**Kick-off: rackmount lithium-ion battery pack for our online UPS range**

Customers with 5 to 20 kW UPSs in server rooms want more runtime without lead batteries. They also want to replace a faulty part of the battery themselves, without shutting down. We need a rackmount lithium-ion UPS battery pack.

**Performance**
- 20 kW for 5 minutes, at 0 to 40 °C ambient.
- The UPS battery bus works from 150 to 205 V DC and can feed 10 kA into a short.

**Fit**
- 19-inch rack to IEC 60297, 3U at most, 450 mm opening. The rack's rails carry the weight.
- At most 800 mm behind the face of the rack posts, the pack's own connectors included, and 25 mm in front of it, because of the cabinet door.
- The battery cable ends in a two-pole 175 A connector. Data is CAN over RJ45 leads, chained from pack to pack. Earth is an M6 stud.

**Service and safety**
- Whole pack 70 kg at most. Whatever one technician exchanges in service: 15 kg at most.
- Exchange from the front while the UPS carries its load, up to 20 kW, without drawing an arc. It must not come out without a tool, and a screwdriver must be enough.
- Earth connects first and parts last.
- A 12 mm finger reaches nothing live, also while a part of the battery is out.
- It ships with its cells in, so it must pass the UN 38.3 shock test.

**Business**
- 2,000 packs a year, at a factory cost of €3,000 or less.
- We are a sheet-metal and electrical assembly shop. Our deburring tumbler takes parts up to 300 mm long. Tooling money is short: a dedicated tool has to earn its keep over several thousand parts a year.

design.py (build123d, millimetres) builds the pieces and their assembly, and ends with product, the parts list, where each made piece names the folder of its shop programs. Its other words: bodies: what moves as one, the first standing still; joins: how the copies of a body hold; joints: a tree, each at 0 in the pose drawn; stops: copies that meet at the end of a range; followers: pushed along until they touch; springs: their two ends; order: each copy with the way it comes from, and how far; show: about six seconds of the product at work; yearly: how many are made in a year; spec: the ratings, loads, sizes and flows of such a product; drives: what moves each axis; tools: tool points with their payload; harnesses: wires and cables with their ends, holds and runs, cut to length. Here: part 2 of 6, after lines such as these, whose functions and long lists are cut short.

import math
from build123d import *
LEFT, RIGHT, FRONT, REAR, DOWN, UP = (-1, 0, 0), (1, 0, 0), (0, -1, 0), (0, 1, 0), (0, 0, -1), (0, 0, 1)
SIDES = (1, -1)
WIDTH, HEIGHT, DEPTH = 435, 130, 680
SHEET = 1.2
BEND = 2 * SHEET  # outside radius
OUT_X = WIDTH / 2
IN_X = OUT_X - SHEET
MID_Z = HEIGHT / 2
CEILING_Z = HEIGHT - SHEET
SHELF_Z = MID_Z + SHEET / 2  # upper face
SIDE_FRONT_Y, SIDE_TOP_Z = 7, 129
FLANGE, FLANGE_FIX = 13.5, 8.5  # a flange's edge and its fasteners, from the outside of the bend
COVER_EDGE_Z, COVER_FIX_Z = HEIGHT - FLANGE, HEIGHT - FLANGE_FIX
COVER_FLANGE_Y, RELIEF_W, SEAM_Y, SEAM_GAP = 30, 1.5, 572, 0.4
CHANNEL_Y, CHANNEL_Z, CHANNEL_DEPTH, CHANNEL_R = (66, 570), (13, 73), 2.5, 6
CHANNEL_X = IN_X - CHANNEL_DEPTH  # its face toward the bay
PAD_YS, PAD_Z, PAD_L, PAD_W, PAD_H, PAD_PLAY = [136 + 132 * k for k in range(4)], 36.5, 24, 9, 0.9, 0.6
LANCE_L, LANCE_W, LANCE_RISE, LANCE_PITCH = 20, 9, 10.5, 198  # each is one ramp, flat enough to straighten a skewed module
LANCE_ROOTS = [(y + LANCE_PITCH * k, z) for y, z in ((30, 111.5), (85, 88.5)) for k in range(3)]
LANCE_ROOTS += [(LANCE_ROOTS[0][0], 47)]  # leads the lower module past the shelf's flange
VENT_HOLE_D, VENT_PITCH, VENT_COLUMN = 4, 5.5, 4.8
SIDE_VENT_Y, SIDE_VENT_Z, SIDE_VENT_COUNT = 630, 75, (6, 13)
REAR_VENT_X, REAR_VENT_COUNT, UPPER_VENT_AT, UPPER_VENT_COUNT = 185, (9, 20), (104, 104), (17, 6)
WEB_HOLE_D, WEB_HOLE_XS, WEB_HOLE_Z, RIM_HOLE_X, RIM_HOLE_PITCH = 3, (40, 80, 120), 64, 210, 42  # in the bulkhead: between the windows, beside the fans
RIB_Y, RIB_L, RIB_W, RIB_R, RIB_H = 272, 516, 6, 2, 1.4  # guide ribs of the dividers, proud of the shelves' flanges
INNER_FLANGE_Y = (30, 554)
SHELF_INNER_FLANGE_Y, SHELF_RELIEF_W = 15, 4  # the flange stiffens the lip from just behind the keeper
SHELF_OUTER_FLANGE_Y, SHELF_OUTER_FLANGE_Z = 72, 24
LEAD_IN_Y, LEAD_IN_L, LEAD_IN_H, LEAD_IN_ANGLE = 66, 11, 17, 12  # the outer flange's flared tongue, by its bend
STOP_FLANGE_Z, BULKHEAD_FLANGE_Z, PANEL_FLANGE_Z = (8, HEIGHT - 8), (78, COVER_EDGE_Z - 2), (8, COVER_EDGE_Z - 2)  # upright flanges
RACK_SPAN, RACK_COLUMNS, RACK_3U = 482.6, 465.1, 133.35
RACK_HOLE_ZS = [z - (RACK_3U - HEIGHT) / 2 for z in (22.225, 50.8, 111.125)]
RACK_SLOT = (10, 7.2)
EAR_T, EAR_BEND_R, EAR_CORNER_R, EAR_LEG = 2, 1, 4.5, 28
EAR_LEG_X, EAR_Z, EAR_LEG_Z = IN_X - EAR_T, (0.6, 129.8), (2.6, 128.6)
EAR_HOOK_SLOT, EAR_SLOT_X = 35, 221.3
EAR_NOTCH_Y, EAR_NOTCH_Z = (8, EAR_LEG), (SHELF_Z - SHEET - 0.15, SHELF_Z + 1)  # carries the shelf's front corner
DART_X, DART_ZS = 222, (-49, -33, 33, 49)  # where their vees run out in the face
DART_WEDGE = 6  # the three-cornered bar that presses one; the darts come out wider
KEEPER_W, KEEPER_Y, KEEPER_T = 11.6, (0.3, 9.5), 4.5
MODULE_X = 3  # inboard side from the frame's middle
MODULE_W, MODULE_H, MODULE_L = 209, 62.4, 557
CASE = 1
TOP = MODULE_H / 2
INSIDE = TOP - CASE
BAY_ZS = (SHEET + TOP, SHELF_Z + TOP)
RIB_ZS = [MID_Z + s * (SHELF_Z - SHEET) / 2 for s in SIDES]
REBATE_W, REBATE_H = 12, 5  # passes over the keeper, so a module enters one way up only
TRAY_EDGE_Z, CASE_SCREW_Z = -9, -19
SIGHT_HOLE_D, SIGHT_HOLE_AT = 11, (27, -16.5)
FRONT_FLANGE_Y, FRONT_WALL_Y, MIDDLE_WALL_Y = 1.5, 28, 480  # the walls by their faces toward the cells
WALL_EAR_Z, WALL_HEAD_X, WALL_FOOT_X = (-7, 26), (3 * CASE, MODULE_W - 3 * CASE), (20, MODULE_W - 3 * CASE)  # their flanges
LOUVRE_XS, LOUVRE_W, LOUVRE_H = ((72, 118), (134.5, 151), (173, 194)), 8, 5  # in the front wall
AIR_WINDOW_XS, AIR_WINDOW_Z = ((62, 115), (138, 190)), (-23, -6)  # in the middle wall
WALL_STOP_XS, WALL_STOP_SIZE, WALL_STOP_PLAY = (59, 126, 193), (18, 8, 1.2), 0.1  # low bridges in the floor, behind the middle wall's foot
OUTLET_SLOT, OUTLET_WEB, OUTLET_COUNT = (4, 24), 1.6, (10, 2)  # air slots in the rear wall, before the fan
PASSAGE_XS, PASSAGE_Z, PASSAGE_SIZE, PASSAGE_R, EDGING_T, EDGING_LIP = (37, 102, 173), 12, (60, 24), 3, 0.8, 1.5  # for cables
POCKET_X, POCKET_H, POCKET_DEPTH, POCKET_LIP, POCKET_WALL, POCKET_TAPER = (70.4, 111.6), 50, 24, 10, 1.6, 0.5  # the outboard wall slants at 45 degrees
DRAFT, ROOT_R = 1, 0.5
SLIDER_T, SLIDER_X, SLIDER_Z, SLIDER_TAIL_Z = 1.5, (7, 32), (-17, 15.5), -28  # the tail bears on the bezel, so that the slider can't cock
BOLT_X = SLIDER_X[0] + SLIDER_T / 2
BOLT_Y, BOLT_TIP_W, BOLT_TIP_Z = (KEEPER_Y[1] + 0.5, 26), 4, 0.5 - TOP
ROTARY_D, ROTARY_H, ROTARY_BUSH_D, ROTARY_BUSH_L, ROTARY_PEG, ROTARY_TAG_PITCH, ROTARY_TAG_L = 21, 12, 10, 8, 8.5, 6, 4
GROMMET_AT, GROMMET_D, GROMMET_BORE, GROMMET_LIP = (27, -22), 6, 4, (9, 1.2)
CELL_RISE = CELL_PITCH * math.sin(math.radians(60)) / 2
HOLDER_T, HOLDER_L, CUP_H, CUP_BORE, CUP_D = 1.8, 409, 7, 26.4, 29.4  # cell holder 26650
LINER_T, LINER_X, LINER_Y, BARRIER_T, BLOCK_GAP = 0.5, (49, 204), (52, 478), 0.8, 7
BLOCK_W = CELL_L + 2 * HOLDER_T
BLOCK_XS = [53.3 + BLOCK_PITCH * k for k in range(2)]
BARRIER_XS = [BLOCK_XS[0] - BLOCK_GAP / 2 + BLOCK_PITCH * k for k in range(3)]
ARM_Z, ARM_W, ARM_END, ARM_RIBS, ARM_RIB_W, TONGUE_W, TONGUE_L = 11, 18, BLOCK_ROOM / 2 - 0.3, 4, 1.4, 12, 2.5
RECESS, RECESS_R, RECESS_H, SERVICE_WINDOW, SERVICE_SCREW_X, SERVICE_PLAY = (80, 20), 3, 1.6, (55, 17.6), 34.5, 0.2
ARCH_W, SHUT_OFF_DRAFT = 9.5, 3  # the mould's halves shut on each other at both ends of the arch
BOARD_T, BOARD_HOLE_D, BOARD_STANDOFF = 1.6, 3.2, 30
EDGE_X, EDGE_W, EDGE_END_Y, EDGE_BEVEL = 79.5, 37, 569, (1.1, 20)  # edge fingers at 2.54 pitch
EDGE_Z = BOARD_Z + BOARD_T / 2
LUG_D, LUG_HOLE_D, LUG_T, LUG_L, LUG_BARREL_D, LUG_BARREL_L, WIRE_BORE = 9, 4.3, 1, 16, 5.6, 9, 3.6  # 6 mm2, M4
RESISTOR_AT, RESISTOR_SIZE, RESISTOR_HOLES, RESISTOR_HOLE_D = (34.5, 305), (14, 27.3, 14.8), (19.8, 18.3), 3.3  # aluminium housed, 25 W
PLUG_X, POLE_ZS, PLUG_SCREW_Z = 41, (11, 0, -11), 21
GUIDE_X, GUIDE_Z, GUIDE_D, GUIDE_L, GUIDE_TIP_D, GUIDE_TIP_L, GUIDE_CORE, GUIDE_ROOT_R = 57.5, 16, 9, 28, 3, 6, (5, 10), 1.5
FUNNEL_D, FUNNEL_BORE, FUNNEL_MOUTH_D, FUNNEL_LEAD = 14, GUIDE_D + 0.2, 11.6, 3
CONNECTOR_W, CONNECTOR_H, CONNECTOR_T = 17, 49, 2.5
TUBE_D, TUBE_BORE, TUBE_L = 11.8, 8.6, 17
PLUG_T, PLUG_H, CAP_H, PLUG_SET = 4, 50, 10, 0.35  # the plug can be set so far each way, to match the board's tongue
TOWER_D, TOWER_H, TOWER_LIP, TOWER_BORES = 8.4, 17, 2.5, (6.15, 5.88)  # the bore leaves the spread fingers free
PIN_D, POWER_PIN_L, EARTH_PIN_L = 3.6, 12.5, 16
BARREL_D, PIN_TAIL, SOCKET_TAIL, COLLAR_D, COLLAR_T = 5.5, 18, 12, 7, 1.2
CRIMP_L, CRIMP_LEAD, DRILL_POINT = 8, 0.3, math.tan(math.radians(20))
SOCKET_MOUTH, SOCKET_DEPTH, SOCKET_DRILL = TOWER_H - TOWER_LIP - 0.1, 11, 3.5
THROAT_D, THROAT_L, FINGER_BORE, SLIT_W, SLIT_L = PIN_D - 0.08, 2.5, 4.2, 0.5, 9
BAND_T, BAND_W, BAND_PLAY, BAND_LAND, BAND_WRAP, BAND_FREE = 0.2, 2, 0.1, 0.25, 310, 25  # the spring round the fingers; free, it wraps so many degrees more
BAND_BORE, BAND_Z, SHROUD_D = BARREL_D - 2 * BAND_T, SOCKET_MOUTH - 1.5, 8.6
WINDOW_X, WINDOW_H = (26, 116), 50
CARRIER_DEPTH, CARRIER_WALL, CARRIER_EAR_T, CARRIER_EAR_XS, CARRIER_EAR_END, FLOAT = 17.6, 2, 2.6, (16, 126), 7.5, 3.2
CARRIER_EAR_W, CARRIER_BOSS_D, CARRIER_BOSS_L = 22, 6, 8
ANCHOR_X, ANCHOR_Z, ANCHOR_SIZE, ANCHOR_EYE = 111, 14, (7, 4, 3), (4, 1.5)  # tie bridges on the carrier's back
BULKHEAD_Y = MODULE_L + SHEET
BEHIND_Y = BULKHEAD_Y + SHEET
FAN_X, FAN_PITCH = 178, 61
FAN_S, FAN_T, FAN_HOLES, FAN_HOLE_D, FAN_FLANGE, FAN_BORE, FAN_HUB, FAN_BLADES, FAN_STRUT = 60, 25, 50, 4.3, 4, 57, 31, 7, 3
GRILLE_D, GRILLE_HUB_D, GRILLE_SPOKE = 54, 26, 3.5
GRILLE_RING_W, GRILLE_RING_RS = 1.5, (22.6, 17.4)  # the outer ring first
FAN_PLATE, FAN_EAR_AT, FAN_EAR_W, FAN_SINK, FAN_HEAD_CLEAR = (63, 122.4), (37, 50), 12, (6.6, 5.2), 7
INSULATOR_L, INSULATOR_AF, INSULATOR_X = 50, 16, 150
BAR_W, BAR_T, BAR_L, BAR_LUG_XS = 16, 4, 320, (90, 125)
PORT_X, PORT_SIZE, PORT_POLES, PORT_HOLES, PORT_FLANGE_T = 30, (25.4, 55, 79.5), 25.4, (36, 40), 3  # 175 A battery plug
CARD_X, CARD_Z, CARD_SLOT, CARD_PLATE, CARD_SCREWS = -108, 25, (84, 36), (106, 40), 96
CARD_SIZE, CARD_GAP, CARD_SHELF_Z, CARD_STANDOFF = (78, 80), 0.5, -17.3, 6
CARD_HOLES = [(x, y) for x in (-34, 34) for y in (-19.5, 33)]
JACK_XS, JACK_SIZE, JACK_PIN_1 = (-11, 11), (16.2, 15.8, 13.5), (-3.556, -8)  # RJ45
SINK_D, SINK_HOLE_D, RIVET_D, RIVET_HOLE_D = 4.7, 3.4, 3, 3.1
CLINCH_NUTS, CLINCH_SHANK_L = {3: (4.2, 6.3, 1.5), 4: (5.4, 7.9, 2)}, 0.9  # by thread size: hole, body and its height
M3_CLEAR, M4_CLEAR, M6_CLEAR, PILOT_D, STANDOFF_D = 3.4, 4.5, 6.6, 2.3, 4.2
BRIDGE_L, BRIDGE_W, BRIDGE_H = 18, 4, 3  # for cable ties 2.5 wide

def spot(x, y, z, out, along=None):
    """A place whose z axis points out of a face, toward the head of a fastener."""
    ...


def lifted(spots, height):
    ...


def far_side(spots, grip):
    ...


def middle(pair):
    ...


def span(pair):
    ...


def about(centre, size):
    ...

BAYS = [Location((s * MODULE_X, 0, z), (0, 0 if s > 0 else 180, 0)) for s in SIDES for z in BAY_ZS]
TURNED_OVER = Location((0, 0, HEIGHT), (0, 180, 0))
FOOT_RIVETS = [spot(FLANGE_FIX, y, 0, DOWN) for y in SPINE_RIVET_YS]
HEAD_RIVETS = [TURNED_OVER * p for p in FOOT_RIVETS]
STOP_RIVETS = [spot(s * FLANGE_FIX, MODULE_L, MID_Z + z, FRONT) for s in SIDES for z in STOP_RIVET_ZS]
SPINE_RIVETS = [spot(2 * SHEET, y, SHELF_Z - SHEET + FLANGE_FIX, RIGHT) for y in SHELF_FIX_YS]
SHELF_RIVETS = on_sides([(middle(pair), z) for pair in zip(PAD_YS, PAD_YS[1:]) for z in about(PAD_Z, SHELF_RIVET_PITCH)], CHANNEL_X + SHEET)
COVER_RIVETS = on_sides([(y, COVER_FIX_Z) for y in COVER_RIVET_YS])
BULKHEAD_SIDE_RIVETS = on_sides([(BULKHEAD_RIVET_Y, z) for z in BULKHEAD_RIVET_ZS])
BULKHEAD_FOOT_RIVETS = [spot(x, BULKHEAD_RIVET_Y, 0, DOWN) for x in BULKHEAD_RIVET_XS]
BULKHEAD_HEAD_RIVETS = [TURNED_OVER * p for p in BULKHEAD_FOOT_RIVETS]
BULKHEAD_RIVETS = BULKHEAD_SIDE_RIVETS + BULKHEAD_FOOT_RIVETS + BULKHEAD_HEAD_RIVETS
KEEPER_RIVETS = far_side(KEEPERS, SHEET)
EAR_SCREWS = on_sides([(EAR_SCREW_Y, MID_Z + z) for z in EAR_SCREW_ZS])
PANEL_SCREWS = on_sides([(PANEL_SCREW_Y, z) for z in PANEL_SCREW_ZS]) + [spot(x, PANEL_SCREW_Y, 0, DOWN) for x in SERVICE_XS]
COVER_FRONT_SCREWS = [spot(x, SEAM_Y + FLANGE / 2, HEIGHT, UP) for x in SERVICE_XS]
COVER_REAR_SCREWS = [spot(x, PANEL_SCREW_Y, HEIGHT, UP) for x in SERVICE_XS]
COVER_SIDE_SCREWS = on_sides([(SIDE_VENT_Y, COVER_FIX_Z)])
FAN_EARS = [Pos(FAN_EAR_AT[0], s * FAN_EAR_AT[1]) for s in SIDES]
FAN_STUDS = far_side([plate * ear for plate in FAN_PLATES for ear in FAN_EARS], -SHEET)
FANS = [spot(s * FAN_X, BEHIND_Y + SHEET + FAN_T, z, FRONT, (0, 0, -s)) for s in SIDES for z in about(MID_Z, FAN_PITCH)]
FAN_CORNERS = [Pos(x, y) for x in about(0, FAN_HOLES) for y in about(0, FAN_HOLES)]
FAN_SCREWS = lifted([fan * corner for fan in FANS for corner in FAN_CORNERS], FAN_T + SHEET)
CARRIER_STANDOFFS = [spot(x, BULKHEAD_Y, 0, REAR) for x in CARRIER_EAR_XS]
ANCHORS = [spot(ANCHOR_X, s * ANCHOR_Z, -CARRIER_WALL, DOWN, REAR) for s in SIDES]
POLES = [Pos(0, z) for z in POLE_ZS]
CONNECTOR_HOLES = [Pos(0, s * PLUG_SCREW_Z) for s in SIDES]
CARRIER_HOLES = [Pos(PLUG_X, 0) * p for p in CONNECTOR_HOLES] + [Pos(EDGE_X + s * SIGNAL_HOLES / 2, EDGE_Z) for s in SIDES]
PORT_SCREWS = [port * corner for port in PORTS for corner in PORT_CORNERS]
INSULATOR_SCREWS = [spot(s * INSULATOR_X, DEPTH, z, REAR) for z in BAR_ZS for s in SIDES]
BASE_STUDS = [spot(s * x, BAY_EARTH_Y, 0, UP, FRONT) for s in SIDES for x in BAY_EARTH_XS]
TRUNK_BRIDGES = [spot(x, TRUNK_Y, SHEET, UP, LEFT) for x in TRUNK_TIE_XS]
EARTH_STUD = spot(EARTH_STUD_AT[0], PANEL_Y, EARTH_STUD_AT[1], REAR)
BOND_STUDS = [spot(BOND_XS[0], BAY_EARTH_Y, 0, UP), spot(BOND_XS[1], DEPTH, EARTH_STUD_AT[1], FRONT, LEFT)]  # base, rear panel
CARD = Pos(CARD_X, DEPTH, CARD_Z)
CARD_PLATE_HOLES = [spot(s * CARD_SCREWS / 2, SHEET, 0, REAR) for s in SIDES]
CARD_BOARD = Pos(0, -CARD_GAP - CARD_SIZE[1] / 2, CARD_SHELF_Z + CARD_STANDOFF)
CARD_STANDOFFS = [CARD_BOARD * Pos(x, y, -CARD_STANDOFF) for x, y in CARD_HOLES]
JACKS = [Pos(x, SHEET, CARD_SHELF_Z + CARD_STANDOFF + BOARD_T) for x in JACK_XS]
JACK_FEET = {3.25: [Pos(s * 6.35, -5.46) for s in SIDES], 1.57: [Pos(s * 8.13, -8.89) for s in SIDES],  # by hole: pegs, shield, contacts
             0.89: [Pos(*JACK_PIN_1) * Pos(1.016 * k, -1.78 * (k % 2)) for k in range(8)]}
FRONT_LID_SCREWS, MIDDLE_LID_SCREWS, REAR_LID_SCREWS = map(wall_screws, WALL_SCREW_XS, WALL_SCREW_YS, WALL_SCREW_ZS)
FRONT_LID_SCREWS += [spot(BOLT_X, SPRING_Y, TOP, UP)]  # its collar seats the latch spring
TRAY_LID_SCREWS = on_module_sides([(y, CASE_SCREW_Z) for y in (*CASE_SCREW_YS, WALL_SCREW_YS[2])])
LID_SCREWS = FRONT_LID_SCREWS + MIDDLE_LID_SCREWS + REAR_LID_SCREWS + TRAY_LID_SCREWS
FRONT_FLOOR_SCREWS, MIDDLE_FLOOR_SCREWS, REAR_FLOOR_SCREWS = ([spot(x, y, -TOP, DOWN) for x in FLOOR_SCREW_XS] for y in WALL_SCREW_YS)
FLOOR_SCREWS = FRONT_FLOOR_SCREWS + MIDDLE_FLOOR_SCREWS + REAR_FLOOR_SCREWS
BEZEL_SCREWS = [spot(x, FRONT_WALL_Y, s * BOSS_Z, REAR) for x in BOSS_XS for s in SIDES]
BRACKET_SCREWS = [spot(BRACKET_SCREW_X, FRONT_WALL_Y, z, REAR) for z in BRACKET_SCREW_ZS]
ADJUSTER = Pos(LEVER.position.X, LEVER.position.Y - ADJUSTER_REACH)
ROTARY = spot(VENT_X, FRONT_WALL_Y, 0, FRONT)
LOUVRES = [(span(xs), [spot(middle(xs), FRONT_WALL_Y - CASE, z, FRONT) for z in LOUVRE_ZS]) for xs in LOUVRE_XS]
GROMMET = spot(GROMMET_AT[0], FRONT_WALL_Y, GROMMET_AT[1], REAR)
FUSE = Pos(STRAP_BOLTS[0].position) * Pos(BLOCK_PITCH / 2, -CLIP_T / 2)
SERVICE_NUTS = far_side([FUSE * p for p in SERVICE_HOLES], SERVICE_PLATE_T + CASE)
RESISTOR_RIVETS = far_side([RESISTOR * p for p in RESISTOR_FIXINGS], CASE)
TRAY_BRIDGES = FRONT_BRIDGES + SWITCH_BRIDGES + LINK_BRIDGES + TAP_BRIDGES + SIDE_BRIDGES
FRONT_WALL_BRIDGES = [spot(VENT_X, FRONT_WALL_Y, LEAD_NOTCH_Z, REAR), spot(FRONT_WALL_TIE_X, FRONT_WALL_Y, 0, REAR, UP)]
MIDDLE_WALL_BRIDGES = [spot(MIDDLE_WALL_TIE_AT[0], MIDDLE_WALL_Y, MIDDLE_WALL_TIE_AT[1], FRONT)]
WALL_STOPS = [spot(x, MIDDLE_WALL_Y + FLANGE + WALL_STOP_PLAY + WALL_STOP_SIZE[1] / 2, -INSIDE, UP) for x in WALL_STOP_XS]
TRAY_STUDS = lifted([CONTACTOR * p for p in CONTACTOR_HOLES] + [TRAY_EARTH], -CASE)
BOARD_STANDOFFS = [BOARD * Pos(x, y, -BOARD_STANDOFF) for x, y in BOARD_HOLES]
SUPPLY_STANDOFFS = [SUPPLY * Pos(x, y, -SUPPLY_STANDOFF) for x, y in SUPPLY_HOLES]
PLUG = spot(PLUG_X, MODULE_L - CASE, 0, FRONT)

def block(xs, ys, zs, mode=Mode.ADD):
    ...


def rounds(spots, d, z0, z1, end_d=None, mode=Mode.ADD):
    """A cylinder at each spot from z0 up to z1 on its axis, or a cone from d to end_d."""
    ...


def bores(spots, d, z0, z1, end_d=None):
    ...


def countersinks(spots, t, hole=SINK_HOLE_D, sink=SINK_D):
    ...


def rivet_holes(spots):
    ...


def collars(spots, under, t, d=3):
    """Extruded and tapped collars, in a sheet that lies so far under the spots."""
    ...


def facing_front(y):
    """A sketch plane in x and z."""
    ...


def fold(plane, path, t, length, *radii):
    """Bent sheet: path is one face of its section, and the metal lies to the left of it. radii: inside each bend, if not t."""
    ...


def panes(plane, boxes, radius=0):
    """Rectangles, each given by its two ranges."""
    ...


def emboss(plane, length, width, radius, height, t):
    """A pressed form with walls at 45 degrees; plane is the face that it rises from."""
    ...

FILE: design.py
def bridges(spots, t, length=BRIDGE_L, width=BRIDGE_W, height=BRIDGE_H):
    """Straps lanced up from the sheet: a cable tie goes under one, or its cut edge is a stop."""
    with BuildPart(mode=Mode.PRIVATE) as strap:
        half = length / 2
        arch = [(-half, 0), (height - half, height), (half - height, height), (half, 0)]
        with BuildSketch(Plane.XZ):
            Polygon(*((x, z - t) for x, z in arch), *arch[::-1], align=None)
        extrude(amount=width / 2, both=True)
    with Locations(*spots):
        block(about(0, length), about(0, width), (-t, 0), Mode.SUBTRACT)
        add(strap.part)


def louvres(spots, length, t):
    """Hoods pressed up from the sheet, open toward -y."""
    with BuildPart(mode=Mode.PRIVATE) as hood:
        half, mouth = length / 2, -LOUVRE_W / 2
        with BuildSketch(Plane.YZ):
            Polygon((mouth, 0), (-mouth, 0), (mouth, LOUVRE_H), align=None)
        extrude(amount=half, both=True)
        with BuildSketch(Plane.XZ):
            Trapezoid(length, LOUVRE_H, 45, align=(Align.CENTER, Align.MIN))
        extrude(amount=LOUVRE_W, both=True, mode=Mode.INTERSECT)
    for drop, mode in ((0, Mode.ADD), (t, Mode.SUBTRACT)):
        with Locations(*lifted(spots, -drop)):
            add(hood.part, mode=mode)


def vent_holes(spots, count, t):
    """Staggered round holes, in columns by rows about each spot."""
    columns, rows = count
    field = [Pos((c - (columns - 1) / 2) * VENT_COLUMN, (r + c % 2 / 2 - (rows - 0.5) / 2) * VENT_PITCH) for c in range(columns) for r in range(rows)]
    bores([centre * hole for centre in spots for hole in field], VENT_HOLE_D, -t, 0)


def turned(profile, mode=Mode.ADD):
    """Revolves (radius, z) points about z; a third number rounds that corner."""
    with BuildSketch(Plane.XZ) as half:
        Polygon(*(corner[:2] for corner in profile), align=None)
        for r, z, radius in (corner for corner in profile if len(corner) > 2):
            fillet(half.vertices().sort_by_distance((r, z))[0], radius)
    revolve(half.sketch, Axis.Z, mode=mode)


def crimp_bore(end, inward):
    """Drilled for 6 mm2 from the end face at z = end, with a lead-in for the strands."""
    r = WIRE_BORE / 2
    depths = [(0, 0), (r + CRIMP_LEAD, 0), (r, CRIMP_LEAD), (r, CRIMP_L), (0, CRIMP_L + r * DRILL_POINT)]
    turned([(radius, end + inward * depth) for radius, depth in depths], Mode.SUBTRACT)


def blend_roots(plane, blend=fillet):
    """Rounds or chamfers the roots of the bosses, posts and ribs that stand on the faces in this plane."""
    floors = [face for face in faces().filter_by(plane) if plane.contains(face.center())]
    blend([edge for floor in floors for wire in floor.inner_wires() for edge in wire.edges()], ROOT_R)


def cross_recess(z, size, depth):
    for plane in (Plane.XZ, Plane.YZ):
        with BuildSketch(plane) as wing:
            Polygon((-size / 2, z), (-size / 6, z - depth), (size / 6, z - depth), (size / 2, z), align=None)
        extrude(wing.sketch, size / 9, both=True, mode=Mode.SUBTRACT)


# ================================================================ frame
def make_base():
    with BuildPart() as base:
        fold(facing_front(DEPTH), [(0, 0), (OUT_X, 0), (OUT_X, SIDE_TOP_Z)], SHEET, DEPTH)
        block((OUT_X - BEND, OUT_X), (0, SIDE_FRONT_Y), (0, HEIGHT), Mode.SUBTRACT)  # room for the ear's bend and darts
        channel = Plane((IN_X, middle(CHANNEL_Y), middle(CHANNEL_Z)), REAR, LEFT)
        emboss(channel, span(CHANNEL_Y) - 2 * CHANNEL_DEPTH, span(CHANNEL_Z) - 2 * CHANNEL_DEPTH, CHANNEL_R, CHANNEL_DEPTH, SHEET)
        windows = panes(Plane.YZ.offset(CHANNEL_X), [(about(y, PAD_L), about(PAD_Z, PAD_W)) for y in PAD_YS])
        extrude(windows, SHEET, mode=Mode.SUBTRACT)
        for y, z in LANCE_ROOTS:  # side guides
            block((IN_X, OUT_X), (y, y + LANCE_L), about(z, LANCE_W), Mode.SUBTRACT)
            with BuildSketch(Plane.XY.offset(z)):
                tip = Location((IN_X + SHEET / 2, y), LANCE_RISE) * Pos(0, LANCE_L)
                Polygon((IN_X, y), (OUT_X, y), *((tip * Pos(s * SHEET / 2, 0)).position for s in SIDES), align=None)
            extrude(amount=LANCE_W / 2, both=True)
        mirror(about=Plane.YZ)
        rivet_holes(FOOT_RIVETS + SHELF_RIVETS + COVER_RIVETS + BULKHEAD_SIDE_RIVETS + BULKHEAD_FOOT_RIVETS + KEEPER_RIVETS[:1])
        countersinks(EAR_SCREWS + PANEL_SCREWS + COVER_SIDE_SCREWS, SHEET)
        bores(BASE_STUDS + BOND_STUDS[:1], 4, 0, SHEET)
        bridges(TRUNK_BRIDGES, SHEET)
        vent_holes([spot(OUT_X, SIDE_VENT_Y, SIDE_VENT_Z, RIGHT)], SIDE_VENT_COUNT, WIDTH)
    return base.part


COVER_SECTION = [(IN_X, COVER_EDGE_Z), (IN_X, HEIGHT), (-IN_X, HEIGHT), (-IN_X, COVER_EDGE_Z)]


def make_top_cover():
    with BuildPart() as cover:
        fold(facing_front(SEAM_Y), COVER_SECTION, SHEET, SEAM_Y - COVER_FLANGE_Y)
        block((-IN_X, IN_X), (0, COVER_FLANGE_Y), (CEILING_Z, HEIGHT))
        with Locations(*[(s * IN_X, COVER_FLANGE_Y - RELIEF_W / 2, HEIGHT) for s in SIDES]):
            Box(2 * BEND + 2, RELIEF_W, 2 * SHEET, mode=Mode.SUBTRACT)  # bend reliefs
        rivet_holes(HEAD_RIVETS + BULKHEAD_HEAD_RIVETS + KEEPER_RIVETS[3:] + far_side(COVER_RIVETS, 2 * SHEET))
    return cover.part


def make_rear_cover():
    with BuildPart() as cover:
        fold(facing_front(DEPTH), COVER_SECTION, SHEET, DEPTH - SEAM_Y - SEAM_GAP)
        countersinks(COVER_FRONT_SCREWS + COVER_REAR_SCREWS, SHEET)
        collars(COVER_SIDE_SCREWS, SHEET, SHEET)
    return cover.part


def make_divider():
    """Two stand back to back, one turned over. The rear flange is the modules' stop."""
    with BuildPart() as divider:
        block((0, SHEET), (0, BULKHEAD_Y - BEND), (SHEET + BEND, CEILING_Z))
        fold(facing_front(INNER_FLANGE_Y[1]), [(0, MID_Z), (0, SHEET), (FLANGE, SHEET)], SHEET, span(INNER_FLANGE_Y))
        fold(Plane.XY.offset(STOP_FLANGE_Z[0]), [(FLANGE, BULKHEAD_Y), (0, BULKHEAD_Y), (0, BULKHEAD_Y - FLANGE)], SHEET, span(STOP_FLANGE_Z))
        for z in RIB_ZS:
            emboss(Plane((SHEET, RIB_Y, z), REAR, RIGHT), RIB_L, RIB_W, RIB_R, RIB_H, SHEET)
        rivet_holes(far_side(FOOT_RIVETS, 2 * SHEET) + STOP_RIVETS[:4])
        bores(SPINE_RIVETS + [TURNED_OVER * p for p in SPINE_RIVETS], RIVET_HOLE_D, -4 * SHEET, 0)
    return divider.part


def shelf_blank():
    """The right-hand shelf, without its keeper's hole."""
    with BuildPart() as shelf:
        deck, end = (SHELF_Z - SHEET, SHELF_Z), INNER_FLANGE_Y[1]
        block((SHEET + BEND, CHANNEL_X - BEND), (0, end), deck)
        block((SHEET + 0.2, OUT_X / 2), (0, SHELF_INNER_FLANGE_Y - SHELF_RELIEF_W), deck)
        block((OUT_X / 2, EAR_LEG_X - 0.2), (0, CHANNEL_Y[0] - 2), deck)
        block((OUT_X / 2, IN_X - 0.2), (EAR_NOTCH_Y[0] + 0.5, CHANNEL_Y[0] - 2), deck)
        fold(facing_front(end), [(SHEET, deck[0] + FLANGE), (SHEET, deck[0]), (FLANGE, deck[0])], SHEET, end - SHELF_INNER_FLANGE_Y)
        fold(facing_front(end), [(CHANNEL_X, SHELF_OUTER_FLANGE_Z), (CHANNEL_X, SHELF_Z), (CHANNEL_X - FLANGE, SHELF_Z)], SHEET, end - SHELF_OUTER_FLANGE_Y)
        flare = (Location((CHANNEL_X, LEAD_IN_Y), LEAD_IN_ANGLE) * Pos(0, -LEAD_IN_L)).position
        fold(Plane.XY.offset(SHELF_OUTER_FLANGE_Z), [flare, (CHANNEL_X, LEAD_IN_Y), (CHANNEL_X, SHELF_OUTER_FLANGE_Y)], SHEET, LEAD_IN_H)
        pads = [(about(y, PAD_L - PAD_PLAY), about(PAD_Z, PAD_W - PAD_PLAY)) for y in PAD_YS]  # half-sheared, they sit in the side's windows
        extrude(panes(Plane.YZ.offset(CHANNEL_X), pads), PAD_H)
        extrude(panes(Plane.YZ.offset(CHANNEL_X - SHEET), pads), PAD_H, mode=Mode.SUBTRACT)
        rivet_holes(SPINE_RIVETS + far_side(SHELF_RIVETS[:6], 2 * SHEET))
    return shelf.part


def make_right_shelf():
    with BuildPart() as shelf:
        add(shelf_blank())
        rivet_holes([KEEPER_RIVETS[1]])
    return shelf.part


def make_left_shelf():
    with BuildPart() as shelf:
        add(shelf_blank())
        mirror(about=Plane.YZ, mode=Mode.REPLACE)
        rivet_holes([KEEPER_RIVETS[2]])
    return shelf.part


def make_keeper():
    with BuildPart() as keeper:
        extrude(panes(Plane.XY, [(about(0, KEEPER_W), about(0, span(KEEPER_Y)))], 1), KEEPER_T)
        countersinks([Pos(0, 0, KEEPER_T)], KEEPER_T, RIVET_HOLE_D)
    return keeper.part


def ear_angle():
    fold(Plane.XY.offset(EAR_Z[0]), [(EAR_LEG_X, EAR_LEG), (EAR_LEG_X, 0), (RACK_SPAN / 2, 0)], EAR_T, span(EAR_Z), EAR_BEND_R)


def ear_darts():
    """Four V-shaped gussets, pressed in across the bend."""
    def wedges(grown, mode):
        with BuildSketch(*[Plane((DART_X, 0, MID_Z + z), (-1, -1, 0), (-1, 1, 0)) for z in DART_ZS]) as vees:
            with Locations((DART_WEDGE, 0)):
                RegularPolygon(DART_WEDGE + 2 * grown, 3, rotation=180)
            fillet(vees.vertices(), EAR_BEND_R + grown)
        extrude(vees.sketch, 3 * DART_WEDGE, both=True, mode=mode)

    with BuildPart(mode=Mode.PRIVATE) as gussets:
        wedges(EAR_T, Mode.ADD)
        block((IN_X, RACK_SPAN / 2), (EAR_T, EAR_LEG), EAR_Z, Mode.INTERSECT)
    add(gussets.part)
    wedges(0, Mode.SUBTRACT)


def plain_ear():
    """The right ear without its darts, hook slot and tapped holes."""
    with BuildPart() as ear:
        ear_angle()
        fillet(ear.edges().filter_by(Axis.Y).group_by(Axis.X)[-1], EAR_CORNER_R)
        for zs in ((0, EAR_LEG_Z[0]), (EAR_LEG_Z[1], HEIGHT)):
            block((EAR_LEG_X, OUT_X + 0.3), (0, EAR_LEG), zs, Mode.SUBTRACT)
        block((EAR_LEG_X, IN_X), EAR_NOTCH_Y, EAR_NOTCH_Z, Mode.SUBTRACT)
        with BuildSketch(facing_front(EAR_T)):
            with Locations(*[(RACK_COLUMNS / 2, z) for z in RACK_HOLE_ZS]):
                SlotOverall(*RACK_SLOT)
        extrude(amount=EAR_T, mode=Mode.SUBTRACT)
    return ear.part


def make_right_ear():
    with BuildPart() as ear:
        add(plain_ear())
        ear_darts()
        block((EAR_LEG_X, EAR_SLOT_X), (0, 2 * EAR_T), about(MID_Z, EAR_HOOK_SLOT), Mode.SUBTRACT)  # for the rail's hook
        bores(EAR_SCREWS[:4], 3, -SHEET - EAR_T, -SHEET)
    return ear.part


def make_left_ear():
    with BuildPart() as ear:
        add(make_right_ear())
        mirror(about=Plane.YZ, mode=Mode.REPLACE)
    return ear.part


def make_bulkhead():
    with BuildPart() as bulkhead:
        half, end = CHANNEL_X - 0.3, BULKHEAD_Y + FLANGE
        fold(Plane.YZ.offset(-half), [(SEAM_Y + FLANGE, CEILING_Z), (BULKHEAD_Y, CEILING_Z), (BULKHEAD_Y, SHEET), (end, SHEET)], SHEET, 2 * half)
        fold(Plane.XY.offset(BULKHEAD_FLANGE_Z[0]), [(-IN_X, end), (-IN_X, BULKHEAD_Y), (IN_X, BULKHEAD_Y), (IN_X, end)], SHEET, span(BULKHEAD_FLANGE_Z))
        bores(FANS, GRILLE_D, FAN_T + SHEET, FAN_T + 2 * SHEET)
        bores(FAN_SCREWS, FAN_HEAD_CLEAR, 0, SHEET)
        windows = [(about(s * (MODULE_X + middle(WINDOW_X)), span(WINDOW_X)), about(z, WINDOW_H)) for s in SIDES for z in BAY_ZS]
        extrude(panes(facing_front(BEHIND_Y), windows), SHEET, mode=Mode.SUBTRACT)
        rivet_holes(far_side(BULKHEAD_RIVETS + STOP_RIVETS, 2 * SHEET))
        collars(COVER_FRONT_SCREWS, SHEET, SHEET)
        bores([bay * p for bay in BAYS for p in CARRIER_STANDOFFS], STANDOFF_D, 0, SHEET)
        bores(FAN_STUDS, 3, 0, SHEET)
        small = [(x, WEB_HOLE_Z) for x in WEB_HOLE_XS] + [(RIM_HOLE_X, z) for fan in about(MID_Z, FAN_PITCH) for z in about(fan, RIM_HOLE_PITCH)]
        bores([spot(s * x, BULKHEAD_Y, z, REAR) for s in SIDES for x, z in small], WEB_HOLE_D, 0, SHEET)
    return bulkhead.part


def make_fan_plate():
    """Carries one side's two fans, and lifts out with them once its two nuts are off. Its front face is z = 0."""
    with BuildPart() as plate:
        fans, (sink, hole) = [Pos(0, y) for y in about(0, FAN_PITCH)], FAN_SINK
        with BuildSketch():
            Rectangle(*FAN_PLATE)
            with Locations(*FAN_EARS):
                Rectangle(FAN_EAR_W, FAN_EAR_W)
        extrude(amount=-SHEET)
        with BuildSketch() as grilles:
            with Locations(*fans):
                Circle(GRILLE_D / 2)
                Circle(GRILLE_HUB_D / 2, mode=Mode.SUBTRACT)
                for angle in (45, -45):
                    Rectangle(FAN_S, GRILLE_SPOKE, rotation=angle, mode=Mode.SUBTRACT)
            fillet(grilles.vertices(), 2)
        extrude(amount=-SHEET, mode=Mode.SUBTRACT)
        with BuildSketch():  # rings that keep fingers from the blades
            with Locations(*fans):
                for r in GRILLE_RING_RS:
                    Circle(r + GRILLE_RING_W / 2)
                    Circle(r - GRILLE_RING_W / 2, mode=Mode.SUBTRACT)
        extrude(amount=-SHEET)
        screws = [fan * corner for fan in fans for corner in FAN_CORNERS]
        countersinks(screws, SHEET, hole, sink)
        bores(FAN_EARS, M3_CLEAR, -SHEET, 0)
    return plate.part

def make_rear_panel():
    with BuildPart() as panel:
        half, end = IN_X - BEND, DEPTH - FLANGE
        fold(Plane.YZ.offset(-half), [(end, SHEET), (DEPTH, SHEET), (DEPTH, CEILING_Z), (end, CEILING_Z)], SHEET, 2 * half)
        fold(Plane.XY.offset(PANEL_FLANGE_Z[0]), [(IN_X, end), (IN_X, DEPTH), (-IN_X, DEPTH), (-IN_X, end)], SHEET, span(PANEL_FLANGE_Z))
        cut_outs = [(about(s * PORT_X, PORT_SIZE[0] + 0.6), about(MID_Z, PORT_SIZE[1] + 0.6)) for s in SIDES]
        cut_outs.append((about(CARD_X, CARD_SLOT[0]), about(CARD_Z, CARD_SLOT[1])))
        extrude(panes(facing_front(DEPTH), cut_outs), SHEET, mode=Mode.SUBTRACT)
        collars(PANEL_SCREWS + COVER_REAR_SCREWS + [CARD * p for p in CARD_PLATE_HOLES], SHEET, SHEET)
        collars(PORT_SCREWS, 0, SHEET)
        bores(INSULATOR_SCREWS, M6_CLEAR, -SHEET, 0)
        bores([EARTH_STUD], 6, 0, SHEET)
        bores(BOND_STUDS[1:], 4, 0, SHEET)
        vent_holes([spot(s * REAR_VENT_X, DEPTH, MID_Z, REAR) for s in SIDES], REAR_VENT_COUNT, SHEET)
        vent_holes([spot(s * UPPER_VENT_AT[0], DEPTH, UPPER_VENT_AT[1], REAR) for s in SIDES], UPPER_VENT_COUNT, SHEET)
    return panel.part


# ================================================================ bay connectors, bus and card
def anchor_eyes(mode=Mode.ADD):
    """The core that forms a tie bridge's eye comes through the carrier's floor."""
    length, height = ANCHOR_EYE
    for anchor in ANCHORS:
        window = panes(Plane(anchor).offset(-CARRIER_WALL), [(about(0, length), about(0, ANCHOR_SIZE[1] + 5 * ROOT_R))], ROOT_R)
        extrude(window, CARRIER_WALL + height, taper=SHUT_OFF_DRAFT, mode=mode)


def make_connector_carrier():
    """A tub that floats behind the bulkhead's window; its floor is z = 0 and its funnels take the plug's posts."""
    with BuildPart() as carrier:
        rim, centre = Plane.XY.offset(CARRIER_DEPTH), middle(WINDOW_X)
        outside = (about(centre, span(WINDOW_X) + 2 * CARRIER_WALL), about(0, WINDOW_H + 1 + 2 * CARRIER_WALL))
        extrude(panes(rim, [outside], 2 + CARRIER_WALL), -CARRIER_DEPTH - CARRIER_WALL, taper=DRAFT)
        fillet(carrier.edges().group_by(Axis.Z)[0], CARRIER_WALL)
        extrude(panes(rim, [(about(centre, span(CARRIER_EAR_XS) + 2 * CARRIER_EAR_END), about(0, CARRIER_EAR_W))], 4), -CARRIER_EAR_T)
        under_ears = carrier.edges().filter_by(Axis.Y).filter_by_position(Axis.Z, *about(CARRIER_DEPTH - CARRIER_EAR_T, 1))
        fillet(under_ears.sort_by(Axis.X)[1:-1], ROOT_R)
        extrude(panes(rim, [(WINDOW_X, about(0, WINDOW_H + 1))], 2), -CARRIER_DEPTH, taper=DRAFT, mode=Mode.SUBTRACT)
        fillet(carrier.edges().filter_by_position(Axis.Z, *about(0, 0.01)).filter_by_position(Axis.X, *WINDOW_X).filter_by_position(Axis.Y, *about(0, WINDOW_H + 1)), ROOT_R)
        funnels, tails = [Pos(GUIDE_X, s * GUIDE_Z) for s in SIDES], [Pos(PLUG_X, 0) * p for p in POLES]
        rounds(funnels, FUNNEL_D, 0, TOWER_H, FUNNEL_D - 0.5)
        rounds(CARRIER_HOLES, CARRIER_BOSS_D - 0.2, -CARRIER_BOSS_L, -CARRIER_WALL, CARRIER_BOSS_D)
        rounds(tails, SHROUD_D - 0.3, -SOCKET_TAIL, -CARRIER_WALL, SHROUD_D)  # cover the live crimps
        for anchor in ANCHORS:
            extrude(panes(Plane(anchor), [[about(0, side) for side in ANCHOR_SIZE[:2]]], ROOT_R), ANCHOR_SIZE[2], taper=SHUT_OFF_DRAFT)
        for z in (0, -CARRIER_WALL):
            blend_roots(Plane.XY.offset(z))
        bores([Pos(x, 0) for x in CARRIER_EAR_XS], STANDOFF_D + FLOAT, CARRIER_DEPTH - CARRIER_EAR_T, CARRIER_DEPTH)
        bores(funnels, FUNNEL_BORE + 0.3, -CARRIER_WALL, TOWER_H - FUNNEL_LEAD, FUNNEL_BORE)
        bores(funnels, FUNNEL_BORE, TOWER_H - FUNNEL_LEAD, TOWER_H, FUNNEL_MOUTH_D)
        bores(CARRIER_HOLES, PILOT_D + 0.2, -CARRIER_BOSS_L, 0, PILOT_D)
        bores(tails, BARREL_D + 0.55, -SOCKET_TAIL, -0.3, BARREL_D + 0.3)
        bores(tails, BARREL_D + 0.3, -0.3, 0, BARREL_D + 0.9)
        extrude(panes(Plane.XY, [(about(EDGE_X, EDGE_W + 1), about(EDGE_Z, 6))], 1), -CARRIER_WALL, mode=Mode.SUBTRACT)
        anchor_eyes(Mode.SUBTRACT)
    return carrier.part


def make_receptacle():
    with BuildPart() as receptacle:
        extrude(panes(Plane.XY, [(about(0, CONNECTOR_W), about(0, CONNECTOR_H))], 2), CONNECTOR_T)
        rounds(POLES, TOWER_D, CONNECTOR_T, TOWER_H, TOWER_D - 0.3)
        blend_roots(Plane.XY.offset(CONNECTOR_T))
        chamfer(receptacle.edges().group_by(Axis.Z)[-1], 0.5)
        bores(POLES, TOWER_BORES[0], 0, TOWER_H - TOWER_LIP, TOWER_BORES[1])
        bores(POLES, PIN_D + 0.3, TOWER_H - TOWER_LIP, TOWER_H, PIN_D + 1.3)
        bores(POLES, COLLAR_D + 0.2, 0, COLLAR_T)
        bores(POLES, BARREL_D + 0.9, COLLAR_T, COLLAR_T + 0.3, TOWER_BORES[1])
        bores(CONNECTOR_HOLES, 3.2, 0, CONNECTOR_T)
    return receptacle.part


def socket_barrel(end, collar):
    """From a chamfered end face to the collar."""
    r = BARREL_D / 2
    return [(r - 0.2, end), (r, end + math.copysign(0.2, collar - end)), (r, collar, 0.4), (COLLAR_D / 2, collar)]


def socket_throat():
    """From the mouth inward: lead-in, throat, and the relief that lets the fingers bend."""
    throat, relief = THROAT_D / 2, FINGER_BORE / 2
    depths = [(throat + 0.35, 0), (throat, 0.6), (throat, THROAT_L), (relief, THROAT_L + 0.5), (relief, SLIT_L + 1), (SOCKET_DRILL / 2, SLIT_L + 1.3)]
    return [(r, SOCKET_MOUTH - depth) for r, depth in depths]


def make_socket_contact():
    """Four slit fingers, backed by a spring in their groove, grip the pin at their throat; the tail is crimped."""
    with BuildPart() as socket:
        r, floor = SOCKET_DRILL / 2, SOCKET_MOUTH - SOCKET_DEPTH
        turned([(0, -SOCKET_TAIL), *socket_barrel(-SOCKET_TAIL, 0), *socket_barrel(SOCKET_MOUTH, COLLAR_T)[::-1],
                *socket_throat(), (r, floor), (0, floor - r * DRILL_POINT)])
        crimp_bore(-SOCKET_TAIL, 1)
        revolve(panes(Plane.XZ, [((BAND_BORE / 2, COLLAR_D / 2), about(BAND_Z, BAND_W + BAND_PLAY))]), Axis.Z, mode=Mode.SUBTRACT)
        with Locations((0, 0, SOCKET_MOUTH)), PolarLocations(0, 2, angular_range=180):
            Box(COLLAR_D, SLIT_W, 2 * SLIT_L, mode=Mode.SUBTRACT)
    return socket.part


def make_contact_spring():
    """An open band of steel; it keeps about 2 N on each finger when the warm copper has relaxed."""
    with BuildPart() as spring:
        revolve(panes(Plane.XZ, [((BAND_BORE / 2, BARREL_D / 2), about(0, BAND_W))]), Axis.Z, BAND_WRAP)
        for end in spring.faces().sort_by(SortBy.AREA)[:2]:
            extrude(end, BAND_LAND)
    return spring.part


def make_bus_bar():
    with BuildPart() as bar:
        extrude(panes(Plane.XY, [(about(0, BAR_L), about(0, BAR_W))]), BAR_T)
        bores([Pos(s * x, 0) for x in (PORT_X, INSULATOR_X) for s in SIDES], M6_CLEAR, 0, BAR_T)
        bores([Pos(s * x, 0) for x in BAR_LUG_XS for s in SIDES], CLINCH_NUTS[4][0], 0, BAR_T)
    return bar.part


def make_card_plate():
    """Face plate and shelf of the communication card."""
    with BuildPart() as plate:
        top = CARD_PLATE[1] / 2
        extrude(panes(facing_front(SHEET), [(about(0, CARD_PLATE[0]), (CARD_SHELF_Z + BEND, top))], 2), SHEET)
        fold(Plane.YZ.offset(-CARD_SIZE[0] / 2 - 2), [(-CARD_GAP - CARD_SIZE[1], CARD_SHELF_Z), (SHEET, CARD_SHELF_Z), (SHEET, top)], SHEET, CARD_SIZE[0] + 4)
        mouths = [(about(p.position.X, JACK_SIZE[0] + 0.6), about(p.position.Z + JACK_SIZE[2] / 2, JACK_SIZE[2] + 0.6)) for p in JACKS]
        extrude(panes(facing_front(SHEET), mouths), SHEET, mode=Mode.SUBTRACT)
        bores(CARD_PLATE_HOLES, M3_CLEAR, -SHEET, 0)
        bores(CARD_STANDOFFS, STANDOFF_D, 0, SHEET)
    return plate.part


def make_communication_board():
    with BuildPart() as board:
        with BuildSketch():
            RectangleRounded(*CARD_SIZE, 1)
        extrude(amount=BOARD_T)
        bores([Pos(*hole) for hole in CARD_HOLES], BOARD_HOLE_D, 0, BOARD_T)
        for d, feet in JACK_FEET.items():
            bores([CARD_BOARD.inverse() * jack * foot for jack in JACKS for foot in feet], d, -BOARD_T, 0)
    return board.part


# ================================================================ module case
def make_tray():
    with BuildPart() as tray:
        roof, outboard = REBATE_H - TOP, MODULE_W - CASE
        section = [(CASE, TRAY_EDGE_Z), (CASE, roof), (REBATE_W, roof), (REBATE_W + REBATE_H, -TOP), (outboard, -TOP), (outboard, TRAY_EDGE_Z)]
        fold(facing_front(MODULE_L), section, CASE, MODULE_L)
        block(about(BOLT_X, SLIDER_T + 0.8), (0, BOLT_Y[1] + 0.5), (roof, roof + CASE), Mode.SUBTRACT)  # the bolt's slot
        collars(TRAY_LID_SCREWS, CASE, CASE)
        countersinks(FLOOR_SCREWS, CASE)
        countersinks(RESISTOR_RIVETS, CASE, RESISTOR_HOLE_D)
        bores(TRAY_STUDS, 4, 0, CASE)
        bores(BOARD_STANDOFFS + SUPPLY_STANDOFFS, STANDOFF_D, 0, CASE)
        bridges(TRAY_BRIDGES, CASE)
        bridges(WALL_STOPS, CASE, *WALL_STOP_SIZE)  # they take the cell blocks' thrust when the module runs home
        under_fuse = Plane(FUSE).offset(CELL_RISE - INSIDE)
        emboss(under_fuse, *RECESS, RECESS_R, RECESS_H, CASE)  # the service plug lies flush in it
        extrude(panes(under_fuse, [[about(0, side) for side in SERVICE_WINDOW]], 1), RECESS_H, mode=Mode.SUBTRACT)
        bores(SERVICE_NUTS, CLINCH_NUTS[3][0], -CASE, 0)
    return tray.part


def make_lid():
    with BuildPart() as lid:
        fold(facing_front(MODULE_L), [(MODULE_W, -INSIDE), (MODULE_W, TOP), (0, TOP), (0, REBATE_H - TOP + 0.5)], CASE, MODULE_L)
        countersinks(LID_SCREWS, CASE)
        bores([spot(0, *SIGHT_HOLE_AT, LEFT)], SIGHT_HOLE_D, -CASE, 0)
    return lid.part


def wall_pan(y, end):
    """A cross wall with its outer face at y and four flanges that reach to end."""
    step = 1 if end > y else -1
    block((3 * CASE, MODULE_W - 3 * CASE), (y, y + step * CASE), about(0, 2 * INSIDE - 4 * CASE))
    block((0, REBATE_W + REBATE_H), (y, end), (-TOP, REBATE_H - INSIDE + 0.4), Mode.SUBTRACT)
    fold(Plane.YZ.offset(WALL_HEAD_X[0]), [(end, INSIDE), (y, INSIDE), (y, 0)][::step], CASE, span(WALL_HEAD_X))
    fold(Plane.YZ.offset(WALL_FOOT_X[0]), [(y, 0), (y, -INSIDE), (end, -INSIDE)][::step], CASE, span(WALL_FOOT_X))
    fold(Plane.XY.offset(WALL_EAR_Z[0]), [(CASE, end), (CASE, y), (MODULE_W - CASE, y), (MODULE_W - CASE, end)][::step], CASE, span(WALL_EAR_Z))


def tongue_slots(z):
    """Slots in a cross wall for the cell holders and barriers."""
    holders = [about(x + w, HOLDER_T + 0.3) for x in BLOCK_XS for w in (HOLDER_T / 2, BLOCK_W - HOLDER_T / 2)]
    return [(xs, about(z, TONGUE_W + 0.3)) for xs in holders + [about(x, BARRIER_T + 0.3) for x in BARRIER_XS]]


def make_front_wall():
    """Its louvres let the air in, and turn a wire that is poked through the vent away from the live fuse."""
    with BuildPart() as wall:
        wall_pan(FRONT_WALL_Y, FRONT_FLANGE_Y)
        for length, spots in LOUVRES:
            louvres(spots, length, CASE)
        extrude(panes(facing_front(FRONT_WALL_Y), tongue_slots(ARM_Z)), CASE, mode=Mode.SUBTRACT)
        collars(FRONT_LID_SCREWS + FRONT_FLOOR_SCREWS, CASE, CASE)
        bores(BEZEL_SCREWS + BRACKET_SCREWS, M3_CLEAR, -CASE, 0)
        bores([ROTARY], ROTARY_BUSH_D + 0.2, 0, CASE)
        bores([ROTARY * Pos(0, ROTARY_PEG)], 2.8, 0, CASE)
        bores([GROMMET], GROMMET_D, -CASE, 0)
        bridges(FRONT_WALL_BRIDGES, CASE)
        bores([ADJUSTER], 4, INSIDE - CASE, INSIDE)  # for the key that sets the latch switch
    return wall.part


def make_middle_wall():
    with BuildPart() as wall:
        wall_pan(MIDDLE_WALL_Y, MIDDLE_WALL_Y + FLANGE)
        windows = [(about(x, PASSAGE_SIZE[0]), about(PASSAGE_Z, PASSAGE_SIZE[1])) for x in PASSAGE_XS] + [(xs, AIR_WINDOW_Z) for xs in AIR_WINDOW_XS]
        extrude(panes(facing_front(MIDDLE_WALL_Y), windows, PASSAGE_R), -CASE, mode=Mode.SUBTRACT)
        extrude(panes(facing_front(MIDDLE_WALL_Y), tongue_slots(-ARM_Z)), -CASE, mode=Mode.SUBTRACT)
        collars(MIDDLE_LID_SCREWS + MIDDLE_FLOOR_SCREWS, CASE, CASE)
        bridges(MIDDLE_WALL_BRIDGES, CASE)
    return wall.part


def make_rear_wall():
    with BuildPart() as wall:
        wall_pan(MODULE_L, MODULE_L - FLANGE)
        with BuildSketch(facing_front(MODULE_L)):
            with Locations((PLUG_X, 0)):
                SlotCenterToCenter(2 * POLE_ZS[0], TUBE_D + 2 * (ROOT_R + PLUG_SET), rotation=90)
            with Locations(*[(GUIDE_X, s * GUIDE_Z) for s in SIDES]):
                Circle(GUIDE_D / 2 + GUIDE_ROOT_R + PLUG_SET)
            with Locations((EDGE_X, EDGE_Z)):
                Rectangle(EDGE_W + 3, 5)
            with Locations((FAN_X - MODULE_X, 0)), GridLocations(*(side + OUTLET_WEB for side in OUTLET_SLOT), *OUTLET_COUNT):
                SlotOverall(*OUTLET_SLOT[::-1], rotation=90)
        extrude(amount=CASE, mode=Mode.SUBTRACT)
        collars(REAR_LID_SCREWS + REAR_FLOOR_SCREWS, CASE, CASE)
        bores([PLUG * p for p in CONNECTOR_HOLES], 2.9 + 2 * PLUG_SET, -CASE, 0)
    return wall.part


# ================================================================ module face and latch
def pocket_form(y, xs, height, radius):
    """The inside or outside of the grip pocket, from its mouth at y."""
    with BuildPart(mode=Mode.PRIVATE) as form:
        floor = ((xs[0] + POCKET_TAPER, xs[1] - POCKET_DEPTH), about(0, height - 2 * POCKET_TAPER))
        loft([panes(facing_front(y), [(xs, about(0, height))]), panes(facing_front(y + POCKET_DEPTH), [floor])], ruled=True)
        fillet(form.edges() - form.edges().group_by(Axis.Y)[0], radius)
    return form.part
